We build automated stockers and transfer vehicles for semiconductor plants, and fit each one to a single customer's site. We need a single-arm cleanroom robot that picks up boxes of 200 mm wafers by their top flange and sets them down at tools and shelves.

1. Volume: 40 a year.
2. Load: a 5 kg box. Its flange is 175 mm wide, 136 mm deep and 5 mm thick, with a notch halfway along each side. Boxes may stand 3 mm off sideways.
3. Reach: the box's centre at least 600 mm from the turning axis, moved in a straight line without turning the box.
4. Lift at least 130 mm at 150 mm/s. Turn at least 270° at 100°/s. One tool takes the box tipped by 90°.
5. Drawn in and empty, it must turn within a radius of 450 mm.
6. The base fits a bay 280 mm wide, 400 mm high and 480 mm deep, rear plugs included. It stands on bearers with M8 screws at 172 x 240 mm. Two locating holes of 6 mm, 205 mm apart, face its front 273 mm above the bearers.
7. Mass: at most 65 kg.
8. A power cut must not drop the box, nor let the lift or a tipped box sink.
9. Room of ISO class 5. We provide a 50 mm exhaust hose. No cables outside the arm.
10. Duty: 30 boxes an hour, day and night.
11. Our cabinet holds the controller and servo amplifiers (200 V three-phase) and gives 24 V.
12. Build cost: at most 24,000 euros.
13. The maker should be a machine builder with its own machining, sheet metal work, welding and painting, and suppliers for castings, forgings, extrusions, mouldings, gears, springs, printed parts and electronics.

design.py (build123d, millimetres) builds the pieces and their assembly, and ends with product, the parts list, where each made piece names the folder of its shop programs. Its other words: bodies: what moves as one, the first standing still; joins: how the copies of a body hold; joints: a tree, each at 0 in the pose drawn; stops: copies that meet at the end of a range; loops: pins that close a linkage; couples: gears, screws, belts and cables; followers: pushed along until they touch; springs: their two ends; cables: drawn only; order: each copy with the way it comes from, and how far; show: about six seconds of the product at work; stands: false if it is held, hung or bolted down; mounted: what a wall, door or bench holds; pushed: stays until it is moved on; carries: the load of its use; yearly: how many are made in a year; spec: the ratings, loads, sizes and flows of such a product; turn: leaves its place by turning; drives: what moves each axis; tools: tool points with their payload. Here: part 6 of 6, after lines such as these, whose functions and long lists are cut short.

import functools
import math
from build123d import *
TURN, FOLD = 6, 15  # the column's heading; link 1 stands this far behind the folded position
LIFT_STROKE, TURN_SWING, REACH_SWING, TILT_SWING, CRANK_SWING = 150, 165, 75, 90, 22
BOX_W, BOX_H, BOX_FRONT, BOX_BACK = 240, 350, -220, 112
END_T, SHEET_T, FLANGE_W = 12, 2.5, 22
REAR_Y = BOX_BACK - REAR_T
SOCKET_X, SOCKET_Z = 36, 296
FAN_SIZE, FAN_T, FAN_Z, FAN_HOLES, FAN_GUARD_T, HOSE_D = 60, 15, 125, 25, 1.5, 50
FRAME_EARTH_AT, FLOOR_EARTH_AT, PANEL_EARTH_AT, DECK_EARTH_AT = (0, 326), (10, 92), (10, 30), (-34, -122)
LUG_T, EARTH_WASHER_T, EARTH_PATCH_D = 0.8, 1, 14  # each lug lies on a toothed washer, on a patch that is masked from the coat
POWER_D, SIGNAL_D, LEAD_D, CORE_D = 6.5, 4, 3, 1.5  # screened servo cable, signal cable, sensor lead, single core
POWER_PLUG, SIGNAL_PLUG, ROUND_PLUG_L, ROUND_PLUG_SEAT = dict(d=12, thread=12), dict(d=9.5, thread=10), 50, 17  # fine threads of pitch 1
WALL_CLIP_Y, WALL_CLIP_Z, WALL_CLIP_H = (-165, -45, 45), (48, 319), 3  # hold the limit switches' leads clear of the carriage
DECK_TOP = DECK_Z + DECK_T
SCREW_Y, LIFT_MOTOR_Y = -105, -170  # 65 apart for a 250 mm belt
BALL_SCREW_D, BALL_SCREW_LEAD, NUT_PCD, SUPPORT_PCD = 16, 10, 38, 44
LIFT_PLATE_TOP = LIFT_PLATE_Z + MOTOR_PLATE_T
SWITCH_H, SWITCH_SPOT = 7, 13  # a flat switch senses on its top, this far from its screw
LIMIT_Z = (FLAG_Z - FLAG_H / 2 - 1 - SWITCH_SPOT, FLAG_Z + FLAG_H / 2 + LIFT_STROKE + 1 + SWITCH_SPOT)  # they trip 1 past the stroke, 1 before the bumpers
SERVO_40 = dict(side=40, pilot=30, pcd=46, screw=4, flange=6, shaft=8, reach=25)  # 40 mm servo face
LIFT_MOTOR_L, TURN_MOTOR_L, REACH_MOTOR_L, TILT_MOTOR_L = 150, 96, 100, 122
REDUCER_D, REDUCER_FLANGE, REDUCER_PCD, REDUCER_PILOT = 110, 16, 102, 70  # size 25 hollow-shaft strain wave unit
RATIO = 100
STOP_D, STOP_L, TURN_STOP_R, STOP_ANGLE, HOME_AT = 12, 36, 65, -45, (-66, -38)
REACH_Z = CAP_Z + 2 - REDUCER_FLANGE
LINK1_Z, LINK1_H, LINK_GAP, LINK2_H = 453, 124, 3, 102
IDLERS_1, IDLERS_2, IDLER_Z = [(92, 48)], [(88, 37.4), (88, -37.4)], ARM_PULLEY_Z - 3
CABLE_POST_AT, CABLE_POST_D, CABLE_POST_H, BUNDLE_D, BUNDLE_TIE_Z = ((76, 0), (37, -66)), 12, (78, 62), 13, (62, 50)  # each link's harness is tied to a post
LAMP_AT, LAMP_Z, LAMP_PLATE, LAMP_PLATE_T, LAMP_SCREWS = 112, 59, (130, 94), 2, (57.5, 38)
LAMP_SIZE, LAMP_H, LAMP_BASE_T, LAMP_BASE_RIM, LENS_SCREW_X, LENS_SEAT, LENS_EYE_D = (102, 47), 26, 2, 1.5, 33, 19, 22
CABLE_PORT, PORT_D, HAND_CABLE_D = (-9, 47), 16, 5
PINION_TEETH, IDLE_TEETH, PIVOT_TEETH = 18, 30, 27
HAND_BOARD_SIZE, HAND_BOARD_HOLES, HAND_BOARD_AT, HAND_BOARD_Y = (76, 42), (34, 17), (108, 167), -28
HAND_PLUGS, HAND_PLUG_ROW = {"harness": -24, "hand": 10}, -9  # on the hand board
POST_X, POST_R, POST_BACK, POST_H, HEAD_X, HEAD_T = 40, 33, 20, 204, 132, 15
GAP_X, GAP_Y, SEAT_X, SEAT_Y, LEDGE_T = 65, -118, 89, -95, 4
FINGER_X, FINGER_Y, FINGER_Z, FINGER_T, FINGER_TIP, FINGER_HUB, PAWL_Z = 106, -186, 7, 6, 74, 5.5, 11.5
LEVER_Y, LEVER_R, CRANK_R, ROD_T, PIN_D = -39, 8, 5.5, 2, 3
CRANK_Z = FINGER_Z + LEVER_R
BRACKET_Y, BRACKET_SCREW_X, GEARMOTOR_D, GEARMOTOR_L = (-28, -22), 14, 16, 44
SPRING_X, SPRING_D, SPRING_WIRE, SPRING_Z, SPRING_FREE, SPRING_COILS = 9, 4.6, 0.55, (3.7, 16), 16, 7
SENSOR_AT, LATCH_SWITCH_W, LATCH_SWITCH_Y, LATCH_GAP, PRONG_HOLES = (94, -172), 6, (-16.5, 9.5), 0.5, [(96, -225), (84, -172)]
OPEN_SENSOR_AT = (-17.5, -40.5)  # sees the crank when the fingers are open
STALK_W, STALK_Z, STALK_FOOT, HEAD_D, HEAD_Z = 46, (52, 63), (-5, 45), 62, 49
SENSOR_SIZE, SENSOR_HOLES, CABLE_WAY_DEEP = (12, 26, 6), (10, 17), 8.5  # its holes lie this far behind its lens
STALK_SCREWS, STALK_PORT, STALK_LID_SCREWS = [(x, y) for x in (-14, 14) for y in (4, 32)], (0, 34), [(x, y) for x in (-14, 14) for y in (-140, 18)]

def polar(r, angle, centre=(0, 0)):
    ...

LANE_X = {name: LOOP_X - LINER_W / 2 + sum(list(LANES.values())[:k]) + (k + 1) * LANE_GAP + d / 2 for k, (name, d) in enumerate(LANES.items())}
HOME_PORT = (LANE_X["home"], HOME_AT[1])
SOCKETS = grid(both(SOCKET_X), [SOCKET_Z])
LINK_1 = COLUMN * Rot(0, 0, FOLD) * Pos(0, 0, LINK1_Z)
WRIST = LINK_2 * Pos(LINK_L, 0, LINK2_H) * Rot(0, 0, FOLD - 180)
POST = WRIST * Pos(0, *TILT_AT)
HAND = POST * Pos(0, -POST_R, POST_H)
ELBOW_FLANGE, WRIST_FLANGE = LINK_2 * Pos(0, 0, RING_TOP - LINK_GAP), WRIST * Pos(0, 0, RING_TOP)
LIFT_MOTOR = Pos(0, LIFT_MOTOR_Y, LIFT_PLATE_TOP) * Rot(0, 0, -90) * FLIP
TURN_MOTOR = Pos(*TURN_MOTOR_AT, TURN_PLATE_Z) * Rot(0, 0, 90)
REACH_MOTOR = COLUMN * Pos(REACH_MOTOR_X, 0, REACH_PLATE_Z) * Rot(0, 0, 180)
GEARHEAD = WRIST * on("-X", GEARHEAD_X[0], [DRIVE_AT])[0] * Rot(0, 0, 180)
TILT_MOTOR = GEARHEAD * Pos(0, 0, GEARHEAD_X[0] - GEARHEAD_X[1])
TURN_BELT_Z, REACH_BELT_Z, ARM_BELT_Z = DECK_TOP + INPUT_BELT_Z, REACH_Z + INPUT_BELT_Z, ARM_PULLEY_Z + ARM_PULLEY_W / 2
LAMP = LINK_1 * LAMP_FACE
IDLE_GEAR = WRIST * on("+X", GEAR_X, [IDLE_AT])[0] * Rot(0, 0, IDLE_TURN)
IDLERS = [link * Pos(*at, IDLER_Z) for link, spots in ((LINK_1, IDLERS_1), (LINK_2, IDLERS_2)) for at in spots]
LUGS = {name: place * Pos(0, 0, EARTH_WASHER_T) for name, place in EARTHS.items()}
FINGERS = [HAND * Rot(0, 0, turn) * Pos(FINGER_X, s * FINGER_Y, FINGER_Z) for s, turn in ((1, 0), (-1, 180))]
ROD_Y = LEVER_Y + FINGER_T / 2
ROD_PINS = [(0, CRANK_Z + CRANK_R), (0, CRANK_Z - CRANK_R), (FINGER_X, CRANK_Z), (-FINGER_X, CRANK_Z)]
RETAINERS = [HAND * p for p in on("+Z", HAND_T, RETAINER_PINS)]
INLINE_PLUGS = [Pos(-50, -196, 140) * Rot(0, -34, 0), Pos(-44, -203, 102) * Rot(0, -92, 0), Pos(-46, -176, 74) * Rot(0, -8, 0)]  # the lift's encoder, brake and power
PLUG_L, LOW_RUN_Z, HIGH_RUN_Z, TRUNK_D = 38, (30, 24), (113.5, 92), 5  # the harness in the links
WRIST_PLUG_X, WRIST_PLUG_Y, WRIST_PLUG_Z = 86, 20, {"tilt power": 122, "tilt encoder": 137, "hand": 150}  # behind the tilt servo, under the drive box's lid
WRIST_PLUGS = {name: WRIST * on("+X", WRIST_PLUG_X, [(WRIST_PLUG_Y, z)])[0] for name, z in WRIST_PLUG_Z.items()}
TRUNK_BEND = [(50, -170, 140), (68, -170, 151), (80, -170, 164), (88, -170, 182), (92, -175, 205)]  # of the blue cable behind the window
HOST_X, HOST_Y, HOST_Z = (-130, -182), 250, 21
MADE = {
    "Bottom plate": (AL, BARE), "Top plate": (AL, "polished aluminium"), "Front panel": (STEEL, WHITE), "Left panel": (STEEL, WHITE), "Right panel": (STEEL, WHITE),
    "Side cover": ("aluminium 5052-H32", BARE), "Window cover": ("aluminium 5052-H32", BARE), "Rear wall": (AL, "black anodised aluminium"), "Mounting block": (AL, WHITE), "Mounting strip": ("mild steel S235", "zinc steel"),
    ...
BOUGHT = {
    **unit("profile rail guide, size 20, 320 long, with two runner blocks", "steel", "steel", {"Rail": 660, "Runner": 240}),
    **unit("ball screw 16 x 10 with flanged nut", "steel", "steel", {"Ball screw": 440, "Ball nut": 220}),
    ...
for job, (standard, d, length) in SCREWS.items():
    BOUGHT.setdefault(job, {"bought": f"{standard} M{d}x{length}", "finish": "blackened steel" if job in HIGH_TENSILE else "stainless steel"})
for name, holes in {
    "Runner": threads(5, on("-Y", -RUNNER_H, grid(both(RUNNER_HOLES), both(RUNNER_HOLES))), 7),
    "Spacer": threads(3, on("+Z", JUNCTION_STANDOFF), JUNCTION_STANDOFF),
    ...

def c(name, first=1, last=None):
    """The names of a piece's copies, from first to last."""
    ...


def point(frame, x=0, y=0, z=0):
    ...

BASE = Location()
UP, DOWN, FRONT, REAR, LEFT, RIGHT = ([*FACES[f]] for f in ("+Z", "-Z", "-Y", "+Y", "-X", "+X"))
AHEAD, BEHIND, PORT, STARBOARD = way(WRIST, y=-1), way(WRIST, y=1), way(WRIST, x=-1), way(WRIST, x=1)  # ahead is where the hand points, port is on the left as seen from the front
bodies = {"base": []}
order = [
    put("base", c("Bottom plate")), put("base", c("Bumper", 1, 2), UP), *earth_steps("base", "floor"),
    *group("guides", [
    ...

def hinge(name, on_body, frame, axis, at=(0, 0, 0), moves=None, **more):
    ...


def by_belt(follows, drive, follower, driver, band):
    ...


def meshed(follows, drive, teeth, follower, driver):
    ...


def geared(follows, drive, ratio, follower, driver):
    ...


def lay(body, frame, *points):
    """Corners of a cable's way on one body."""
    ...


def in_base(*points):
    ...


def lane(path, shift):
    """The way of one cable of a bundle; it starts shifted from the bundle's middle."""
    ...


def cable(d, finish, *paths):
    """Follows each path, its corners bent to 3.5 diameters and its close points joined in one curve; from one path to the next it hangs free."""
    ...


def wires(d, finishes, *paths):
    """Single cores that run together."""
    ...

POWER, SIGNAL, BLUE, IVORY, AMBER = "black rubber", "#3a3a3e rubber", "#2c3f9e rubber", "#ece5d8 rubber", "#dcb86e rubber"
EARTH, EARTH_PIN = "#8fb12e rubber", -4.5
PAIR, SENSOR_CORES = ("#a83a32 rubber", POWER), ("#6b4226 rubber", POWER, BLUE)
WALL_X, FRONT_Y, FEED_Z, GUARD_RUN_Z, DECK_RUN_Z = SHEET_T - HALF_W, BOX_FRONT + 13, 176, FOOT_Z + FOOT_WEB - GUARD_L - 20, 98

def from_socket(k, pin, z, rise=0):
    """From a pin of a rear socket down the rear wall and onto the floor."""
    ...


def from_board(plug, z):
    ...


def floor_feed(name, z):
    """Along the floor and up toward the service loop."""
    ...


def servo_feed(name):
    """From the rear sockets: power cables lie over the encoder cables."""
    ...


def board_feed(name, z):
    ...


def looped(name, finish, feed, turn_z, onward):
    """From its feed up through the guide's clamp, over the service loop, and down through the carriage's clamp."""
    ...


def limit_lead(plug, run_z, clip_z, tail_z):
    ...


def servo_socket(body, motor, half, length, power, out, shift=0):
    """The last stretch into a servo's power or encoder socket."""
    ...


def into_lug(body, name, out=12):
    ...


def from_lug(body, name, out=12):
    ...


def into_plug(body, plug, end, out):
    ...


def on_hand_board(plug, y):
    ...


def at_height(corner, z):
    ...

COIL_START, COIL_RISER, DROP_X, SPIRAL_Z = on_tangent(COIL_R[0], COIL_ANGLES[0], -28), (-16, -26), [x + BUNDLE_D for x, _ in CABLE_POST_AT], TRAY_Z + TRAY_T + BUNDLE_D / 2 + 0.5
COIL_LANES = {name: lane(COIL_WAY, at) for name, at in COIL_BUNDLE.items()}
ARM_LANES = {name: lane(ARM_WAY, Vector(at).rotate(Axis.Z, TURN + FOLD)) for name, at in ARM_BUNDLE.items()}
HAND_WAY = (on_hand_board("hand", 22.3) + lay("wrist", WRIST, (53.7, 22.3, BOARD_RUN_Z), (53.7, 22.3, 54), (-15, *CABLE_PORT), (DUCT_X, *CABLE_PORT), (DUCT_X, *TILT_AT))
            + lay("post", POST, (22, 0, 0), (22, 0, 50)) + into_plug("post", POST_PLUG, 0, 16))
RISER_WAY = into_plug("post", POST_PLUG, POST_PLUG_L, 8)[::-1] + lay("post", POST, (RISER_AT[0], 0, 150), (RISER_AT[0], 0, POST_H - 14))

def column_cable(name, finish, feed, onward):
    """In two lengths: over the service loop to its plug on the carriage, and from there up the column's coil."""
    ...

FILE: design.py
def reach_cable(name, finish, power):
    """Enters the servo's socket from the side."""
    socket = lay("column", REACH_MOTOR, (-6, SERVO_40["side"] / 2 + 3.5, (42 if power else 12) - REACH_MOTOR_L))
    return column_cable(name, finish, servo_feed(name), at_height(COIL_LANES[name][-1], socket[0][1].Z) + socket)


def arm_cable(name, finish, feed):
    """On through both links to its plug in the drive box."""
    plug, arm = lay("wrist", WRIST_PLUGS[name], (0, 0, 0)), ARM_LANES[name]
    return column_cable(name, finish, feed, COIL_LANES[name][-1:] + arm[:-1] + at_height(arm[-1], plug[0][1].Z) + plug)


def from_wrist_plug(name, out, *points):
    return into_plug("wrist", WRIST_PLUGS[name], ROUND_PLUG_L, out)[::-1] + lay("wrist", WRIST, *points)


def hand_leads(k, cores, *points):
    """From the plug in the post to a place in the hand."""
    return wires(1, cores, lane(RISER_WAY, polar(1.8, 72 * k)) + lay("post", HAND, *points))


def to_finger_switch(s):
    return [(s * 20, -27, 12), (s * 112, -27, 12), (s * 112, SENSOR_AT[1] + 6, 11.5), (s * (SENSOR_AT[0] + LATCH_SWITCH_W / 2), SENSOR_AT[1] + 6, 11.5)]


def pigtails(d, finishes, plug, end, middle, last):
    """The loose wires from an in-line plug to the lift servo."""
    return wires(d, finishes, into_plug("base", plug, end, 9)[::-1] + in_base(*middle) + last)


LIFT_SOCKET = functools.partial(servo_socket, "base", LIFT_MOTOR, 30, LIFT_MOTOR_L)
TILT_SOCKET = functools.partial(servo_socket, "wrist", TILT_MOTOR, 20, TILT_MOTOR_L)
HOME_TAIL = Pos(*HOME_AT, DECK_TOP + SWITCH_H / 2)
DECK_EARTH_Y, EARTH_TURN_Z = DECK_EARTH_AT[1] + 25, (42, 104)  # link 1's earth wire goes down through the tie and back up to its lug
# Supply, from the controller's cabinet, which holds the fuses, the four servo amplifiers with their overload guards, the contactor and the stop circuit;
#   the stop opens the contactor and drops both brakes. No two connectors that lie near each other can be mated crosswise.
#   200 V three-phase PWM, through the shell 22 socket (13 A a contact): lift and turn 2.8 A (8.4 peak) each on 0.75 mm2, the lift through a 15 A plug;
#   reach 1.6 A (5.8) and tilt 1.1 A (3.3) on 0.5 mm2, through 7 A plugs
#   Earth, same socket: a core in each power cable to its servo, the tilt servo's going on to the wrist's lug; and a 1.5 mm2 wire from lug to lug over rear wall,
#   bottom plate, panels, deck, column, link 1 and link 2, so that no bond passes through a bearing
#   24 V brakes, same socket: lift 0.35 A in a lead of its own, tilt 0.3 A in the tilt power cable
#   5 V 0.2 A and the serial line of each absolute encoder, through the shell 18 socket
#   24 V 1 A control, through the shell 18 socket and the blue trunk to the junction board (fuse, reverse diode), which feeds the fan (0.08 A), the lamp (0.04 A,
#   switched by its transistor), the two lift limit switches, the turn home switch and the hand cable
#   Hand board: a DRV8870 bridge chops the finger motor's current to 0.11 A, so that it stalls at 0.25 N m; a lead that is shorted to 0 V trips the bridge within 2 us.
#   The motor is held open under that current; without it, the springs shut the fingers. The board passes on the two switches that report them shut, the one that
#   reports them open, and the carrier sensor, whose 14 cores come in one sheathed cable
# What passes the service loop is fine-stranded robot cable for bending and torsion. It is clamped at both ends of the loop and tied in the column and in each link.
# To change a belt, the arm's cables are unplugged on the carriage or in the drive box and drawn through the bores one by one, the thickest last; the earth wires come off their lugs
CABLES = [
    *[cable(12, POWER, in_base((x, BOX_BACK + 38, SOCKET_Z + 26), *points, (host, BOX_BACK + 38, HOST_Z), (host, HOST_Y, HOST_Z))) for (x, _), host, points in zip(SOCKETS, HOST_X, (
        [(-SOCKET_X, 150, 365), (HOST_X[0], 150, 365)], [(SOCKET_X, 150, 378), (-128, 150, 378), (HOST_X[1], 150, 320)]))],
    # earth
    cable(LEAD_D, EARTH, in_base((-44, BOX_BACK - 8, SOCKET_Z + 8), (-44, REAR_Y - 13, SOCKET_Z + 8), (-44, REAR_Y - 13, FRAME_EARTH_AT[1])) + into_lug("base", "wall")),
    cable(LEAD_D, EARTH, from_lug("base", "wall") + into_lug("base", "floor", 20)),
    cable(LEAD_D, EARTH, from_lug("base", "floor") + in_base((-15, 48, END_T + 3)) + into_lug("base", "panel", 25)),
    looped("earth", EARTH, from_lug("base", "panel") + in_base((-92, 35, 32)) + floor_feed("earth", 32), DECK_RUN_Z,
           lay("carriage", BASE, *[(x, DECK_EARTH_Y, DECK_RUN_Z) for x in (LANE_X["earth"], DECK_EARTH_AT[0])]) + into_lug("carriage", "deck")),
    cable(LEAD_D, EARTH, from_lug("carriage", "deck") + lay("carriage", BASE, (DECK_EARTH_AT[0] + 6, DECK_EARTH_Y, GUARD_RUN_Z)) + COIL_LANES["earth"][:-2] + into_lug("column", "foot")),
    cable(LEAD_D, EARTH, from_lug("column", "foot") + COIL_LANES["earth"][-1:] + ARM_LANES["earth"][:3] + at_height(ARM_LANES["earth"][2], LINK1_Z + EARTH_TURN_Z[0])
          + lay("link 1", LINK_1, *[(DROP_X[0], -26, z) for z in EARTH_TURN_Z]) + lay("link 1", LUGS["link 1"], (-26, 0, EARTH_TURN_Z[1] - CABLE_POST_H[0] - EARTH_WASHER_T)) + into_lug("link 1", "link 1", 13)),
    cable(LEAD_D, EARTH, from_lug("link 1", "link 1") + lay("link 1", LUGS["link 1"], (-25, 0, 32)) + ARM_LANES["lamp"][2:-4] + into_lug("link 2", "link 2")),  # where the lamp's lead has left the bundle
    cable(2, EARTH, TILT_SOCKET(True, 10, EARTH_PIN)[::-1] + lay("wrist", LUGS["wrist"], (-41, 0, 61), (-41, 0, 2)) + into_lug("wrist", "wrist", 11)),
    # lift
    cable(POWER_D, POWER, from_socket(0, 0, 21) + in_base((-98, -60, 21), (-98, -130, 21), (-98, -176, 47)) + into_plug("base", INLINE_PLUGS[2], 0, 27)),
    cable(SIGNAL_D, POWER, from_socket(0, 0, 27, 6) + in_base((-103, -60, 27), (-103, -203, 27)) + into_plug("base", INLINE_PLUGS[1], PLUG_L, 21)),
    cable(SIGNAL_D, SIGNAL, from_socket(1, 0, 15) + in_base((-93, -40, 15), (-93, -160, 15), (-111, -190, 40), (-111, -196, 192)) + into_plug("base", INLINE_PLUGS[0], PLUG_L, 25)),
    *pigtails(1.4, (IVORY, AMBER, IVORY, AMBER), INLINE_PLUGS[0], 0, [(-42, -188, 123), (-46, -179, 128), (-50, -182, 150)], LIFT_SOCKET(False, 9)),
    *pigtails(1.4, (AMBER, AMBER), INLINE_PLUGS[1], 0, [(-38, -196, 118), (-62, -184, 126)], LIFT_SOCKET(True, 24, -3)),
    *pigtails(1.6, (IVORY, IVORY, IVORY, "#b05a55 rubber"), INLINE_PLUGS[2], PLUG_L, [], LIFT_SOCKET(True, 12, 3)),
    limit_lead("lower limit", 222, WALL_CLIP_Z[0], LIMIT_Z[0] - 8), limit_lead("upper limit", 227, WALL_CLIP_Z[1], LIMIT_Z[1] + 8),
    # junction board and fan
    cable(TRUNK_D, BLUE, from_socket(1, 2, 15, 7) + in_base((56, -100, 15), (56, -150, 15), *TRUNK_BEND) + from_board("trunk", 226)[::-1]),
    *wires(CORE_D, PAIR, from_board("fan", 215) + in_base((106, FRONT_Y, 215), (106, FRONT_Y, 18), (50, 20, 18), (50, 50, 18), (0, 88, 40), (0, 88, FAN_Z), (0, BOX_BACK, FAN_Z))),
    # through the service loop to the carriage and the column
    *[looped(name, finish, servo_feed(name), socket[0][1].Z, socket) for name, finish in (("turn power", POWER), ("turn encoder", SIGNAL))
      for socket in [servo_socket("carriage", TURN_MOTOR, 30, TURN_MOTOR_L, finish == POWER, 20)]],
    looped("home", SIGNAL, board_feed("home", 231), DECK_RUN_Z, lay("carriage", BASE, (*HOME_PORT, DECK_RUN_Z), (*HOME_PORT, HOME_TAIL.position.Z)) + lay("carriage", HOME_TAIL, (-8, 0, 0))),
    *reach_cable("reach power", POWER, True), *reach_cable("reach encoder", SIGNAL, False),
    # on through the arm
    *column_cable("lamp", SIGNAL, board_feed("lamp", 235), COIL_LANES["lamp"][-1:] + ARM_LANES["lamp"][:1] + at_height(ARM_LANES["lamp"][1], LINK1_Z + HIGH_RUN_Z[0] - 5)
                  + lay("link 1", LAMP, (0, 48, -30), (0, 0, -30), (0, 0, LAMP_PLATE_T + LAMP_BASE_T))),
    *arm_cable("tilt power", POWER, servo_feed("tilt power")), *arm_cable("tilt encoder", SIGNAL, servo_feed("tilt encoder")), *arm_cable("hand", SIGNAL, board_feed("hand", 239)),
    # in the drive box
    *wires(CORE_D, (IVORY, IVORY, IVORY, EARTH, AMBER, AMBER), from_wrist_plug("tilt power", 9, (145, 0, WRIST_PLUG_Z["tilt power"]), (145, 0, 153)) + TILT_SOCKET(True, 10)),
    cable(SIGNAL_D, SIGNAL, from_wrist_plug("tilt encoder", 16, (152, 12, 167)) + TILT_SOCKET(False, 24)),
    cable(SIGNAL_D, SIGNAL, from_wrist_plug("hand", 22, (158, 6, 188), (HAND_BOARD_AT[0] + HAND_PLUGS["harness"], 6, 188)) + on_hand_board("harness", 0)[:1]),
    # through the tilt pivot, and in the hand
    cable(HAND_CABLE_D, SIGNAL, HAND_WAY),
    *hand_leads(0, PAIR, (14, 34, CRANK_Z), (3, BRACKET_Y[1] + GEARMOTOR_L, CRANK_Z)),
    *hand_leads(1, SENSOR_CORES, (15, 32, 12), (20, 15, 12), *to_finger_switch(1)),
    *hand_leads(2, SENSOR_CORES, (13, 35, 10), (-20, 35, 10), *to_finger_switch(-1)),
    *hand_leads(3, SENSOR_CORES, (12, 32, 7), (-20, 29, 7), (-20, -25, 20), (-34, -25, 20), (-34, OPEN_SENSOR_AT[1], 20), (OPEN_SENSOR_AT[0] - 10, OPEN_SENSOR_AT[1], 20)),
    *hand_leads(4, SENSOR_CORES, (13, 34, 6), (*STALK_PORT, 19), (*STALK_PORT, STALK_Z[1] - 5), (0, FINGER_Y + SENSOR_SIZE[1] - 5, STALK_Z[1] - 5)),
]

product = {
    "name": "Shinko single-arm wafer carrier robot",
    "yearly": 40,
    "pieces": {**{name: {"folder": name.lower().replace(" ", "_"), "material": material, "finish": finish} for name, (material, finish) in MADE.items()}, **BOUGHT},
    "bodies": bodies,
    "joins": [
        ["Left panel-1", "Front panel-1", "weld"], ["Right panel-1", "Front panel-1", "weld"],  # stitched TIG fillets inside the corners
        *[[copy, "Left panel-1", "press"] for copy in c("Frame nut", 1, 3) + c("Frame nut", 7, 9) + c("Cover nut", 1, 4)],
        *[[copy, "Right panel-1", "press"] for copy in c("Frame nut", 4, 6) + c("Frame nut", 10, 12) + c("Cover nut", 5, 8)],
        *[[copy, "Front panel-1", "press"] for copy in c("Cover nut", 9, 12)],
        *[[copy, "Lamp plate-1", "press"] for copy in c("Lamp nut", 1, 2)], *[[copy, "Mounting block-1", "press"] for copy in c("Strip pin", 1, 2)],
        *[[copy, "Left panel-1", "glue"] for copy in c("Wall clip", 1, 6)],
        ["Tube bush-1", "Pulley tube-1", "press"], ["Cable bush-1", "Standing pulley-1", "press"], *[[copy, "Cable duct-1", "press"] for copy in c("Duct insert", 1, 2)],
        ["Port bush-1", "Gearhead saddle-1", "press"], ["Port bush-1", "Drive box-1", "press"], ["Pivot bush-1", "Pivot gear-1", "press"],
        *[[copy, "Lift servo-1", "tie"] for copy in c("Cable tie", 1, 2)],
        ["Column tie-1", "Pillar-8", "tie"], ["Link tie-1", "Link 1-1", "tie"], ["Link tie-2", "Link 2-1", "tie"],
        ["Support rings-1", "Ball screw-1", "press"],  # a push fit, drawn against the shoulder by the unit's lock nut
        ["Top bearing inner-1", "Ball screw-1", "press"],
        ["Lever pin-1", "Carriage deck-1", "press"], ["Foot stop pin-1", "Column foot-1", "press"], ["Pulley stop pin-1", "Shoulder pulley-1", "press"],
        ["Stop sleeve-1", "Pulley stop pin-1", "press"],
        *[[copy, "Link 1-1", "press"] for copy in c("Stop pin", 1, 2)], ["Tilt stop pin-1", "Post-1", "press"], *[[copy, "Post-1", "press"] for copy in c("Hand dowel", 1, 2)],
        ["Tube bearing inner-1", "Pulley tube-1", "press"],
        ["Locking bush-1", "Pulley tube-1", "clamp"], ["Locking bush-1", "Shoulder pulley-1", "clamp"],
        ["Spindle bearing inner-1", "Elbow spindle-1", "press"],
        *[[copy, piece, "press"] for k, piece in enumerate(("Reach plate-1", "Link 1-1", "Elbow spindle-1", "Link 1-1", "Link 2-1")) for copy in c("Joint dowel", 2 * k + 1, 2 * k + 2)],
        ["Idle stud-1", "Tilt case-1", "press"],
        *[[copy, "Idle gear-1", "press"] for copy in c("Idle bearing outer", 1, 2)],
        *[[copy, "Pivot shaft-1", "press"] for copy in c("Pivot bearing inner", 1, 2) + c("Pivot dowel", 1, 4)],
    ],
    "joints": [
        {"name": "lift", "type": "slide", "on": "base", "moves": "carriage", "at": [0, 0, DECK_TOP], "axis": UP, "range": [0, LIFT_STROKE]},
        hinge("turn", "carriage", BASE, UP, (0, 0, DECK_TOP + REDUCER_FLANGE), "column", range=[-TURN_SWING - TURN, TURN_SWING - TURN]),
        hinge("shoulder", "column", LINK_1, UP, moves="link 1", range=[-REACH_SWING - FOLD, REACH_SWING - FOLD]),
        hinge("elbow", "link 1", ELBOW_FLANGE, UP, moves="link 2"),
        hinge("wrist yaw", "link 2", WRIST_FLANGE, UP, moves="wrist"),
        hinge("tilt", "wrist", POST, STARBOARD, (-POST_X, 0, 0), "post", range=[0, TILT_SWING]),
        hinge("fingers", "post", HAND, AHEAD, (0, LEVER_Y, CRANK_Z), "finger crank", range=[0, CRANK_SWING]),
        hinge("right finger", "post", HAND, AHEAD, (FINGER_X, FINGER_Y, FINGER_Z)), hinge("left finger", "post", HAND, BEHIND, (-FINGER_X, FINGER_Y, FINGER_Z)),
        *[hinge(name, "finger crank", HAND, AHEAD, (x, ROD_Y + ROD_T / 2, z)) for name, (x, z) in zip(("right rod", "left rod"), ROD_PINS)],
        *[hinge(f"{hand} retainer", "post", pivot, axis) for hand, pivot, axis in zip(("right", "left"), RETAINERS, (UP, DOWN))],
        hinge("lift screw", "base", BASE, UP, (0, SCREW_Y, LIFT_PLATE_TOP)), hinge("lift rotor", "base", LIFT_MOTOR, UP),
        hinge("turn input", "carriage", BASE, UP, (0, 0, DECK_TOP)), hinge("turn rotor", "carriage", TURN_MOTOR, UP),
        hinge("reach input", "column", BASE, UP, (0, 0, REACH_Z)), hinge("reach rotor", "column", REACH_MOTOR, UP),
        hinge("idle gear", "wrist", IDLE_GEAR, STARBOARD), hinge("tilt output", "wrist", GEARHEAD, STARBOARD), hinge("tilt rotor", "wrist", TILT_MOTOR, STARBOARD),
        *[hinge(f"idler {k + 1}", link, place, UP, (0, 0, ARM_BELT_Z - IDLER_Z)) for k, (link, place) in enumerate(zip(("link 1", "link 2", "link 2"), IDLERS))],
    ],
    # lift, turn and shoulder meet their buffers, and the tilt its pin, a little past these ranges; the fingers run from stop to stop
    "stops": [{"joint": "fingers", "at": 0, "between": ["Finger-1", "Hand-1"]}, {"joint": "fingers", "at": CRANK_SWING, "between": ["Finger lever-1", "Hand-1"]}],
    "loops": [{"between": [f"{hand} rod", f"{hand} finger"], "at": point(HAND, x, ROD_Y + ROD_T / 2, z), "axis": AHEAD} for hand, (x, z) in zip(("right", "left"), ROD_PINS[2:])],
    "followers": [{"joint": "right retainer", "between": ["Retainer-1", "Ball stud-1"], "pushed": True},
                  {"joint": "left retainer", "between": ["Left retainer-1", "Ball stud-2"], "pushed": True}],
    "couples": [
        geared("lift screw", "lift", -360 / BALL_SCREW_LEAD, "Ball screw-1", "Ball nut-1"), by_belt("lift rotor", "lift screw", "Motor pulley-1", "Screw pulley-1", "Lift belt-1"),
        geared("turn input", "turn", RATIO + 1, "Reducer input-1", "Reducer output-1"), by_belt("turn rotor", "turn input", "Motor pulley-2", "Input pulley-1", "Turn belt-1"),
        geared("reach input", "shoulder", RATIO + 1, "Reducer input-2", "Reducer output-2"), by_belt("reach rotor", "reach input", "Small pulley-1", "Input pulley-2", "Reach belt-1"),
        by_belt("elbow", "shoulder", "Elbow pulley-1", "Shoulder pulley-1", "Arm belt-1"), by_belt("wrist yaw", "elbow", "Wrist pulley-1", "Standing pulley-1", "Forearm belt-1"),
        meshed("idle gear", "tilt", (IDLE_TEETH, PIVOT_TEETH), "Idle gear-1", "Pivot gear-1"), meshed("tilt output", "idle gear", (PINION_TEETH, IDLE_TEETH), "Tilt pinion-1", "Idle gear-1"),
        geared("tilt rotor", "tilt output", -RATIO, "Gearhead hub-1", "Gearhead output-1"),
    ],

    "springs": [{"copy": f"Finger spring-{k + 1}", "from": [body, point(f, SPRING_X, 0, SPRING_Z[0] - FINGER_Z)], "to": ["post", point(f, SPRING_X, 0, SPRING_Z[1] - FINGER_Z)]}
                for k, (body, f) in enumerate(zip(("right finger", "left finger"), FINGERS))],
    # rated: the motor's torque through belt and gearing, less the 0.5 N m that a hollow reducer takes to turn unloaded; peak: the amplifier's limit
    "drives": [
        {"joint": "lift", "by": ["Lift servo-1", "Lift servo shaft-1"], "rated": 700, "peak": 2100, "speed": 200, "brake": True},
        {"joint": "turn", "by": ["Turn servo-1", "Turn servo shaft-1"], "rated": 65, "peak": 130, "speed": 118},
        {"joint": "shoulder", "by": ["Reach servo-1", "Reach servo shaft-1"], "rated": 42, "peak": 90, "speed": 60},
        {"joint": "tilt", "by": ["Tilt servo-1", "Tilt servo shaft-1"], "rated": 30, "peak": 40, "speed": 60, "brake": True},
        {"joint": "fingers", "by": ["Gearmotor-1", "Gearmotor shaft-1"], "rated": 0.25, "peak": 0.25, "speed": 120},
    ],
    "tools": [{"on": "Hand-1", "at": point(HAND, 0, FINGER_Y, LEDGE_T), "payload_kg": 5}],
    "carries": [{"on": c("Seat pad", 1, 4), "newtons": 50}],
    "cables": CABLES,
    "order": order,
    "mounted": c("Mounting strip", 1, 2) + c("Bottom plate"),
    "stands": False,
    "show": [
        {"move": {"lift": 110, "turn": 40, "fingers": CRANK_SWING}, "seconds": 1.2}, {"move": {"shoulder": -85}, "seconds": 1.4},
        {"move": {"lift": LIFT_STROKE, "fingers": 0}, "seconds": 0.6}, {"move": {"shoulder": -30, "turn": -75}, "seconds": 1.4},
        {"move": {"tilt": TILT_SWING, "shoulder": -70}, "seconds": 1.5}, {"move": {"tilt": 0, "shoulder": 0, "turn": 0, "lift": 0}, "seconds": 1.6},
    ],
    "spec": {"grams": 48300,
             "flows": [{"of": "air", "bar": 0.0003, "in": [70, BOX_FRONT + 8, FAN_Z], "out": [0, REAR_Y + 4, FAN_Z + 15], "bore": 10}]},  # the fan draws air through the box
}
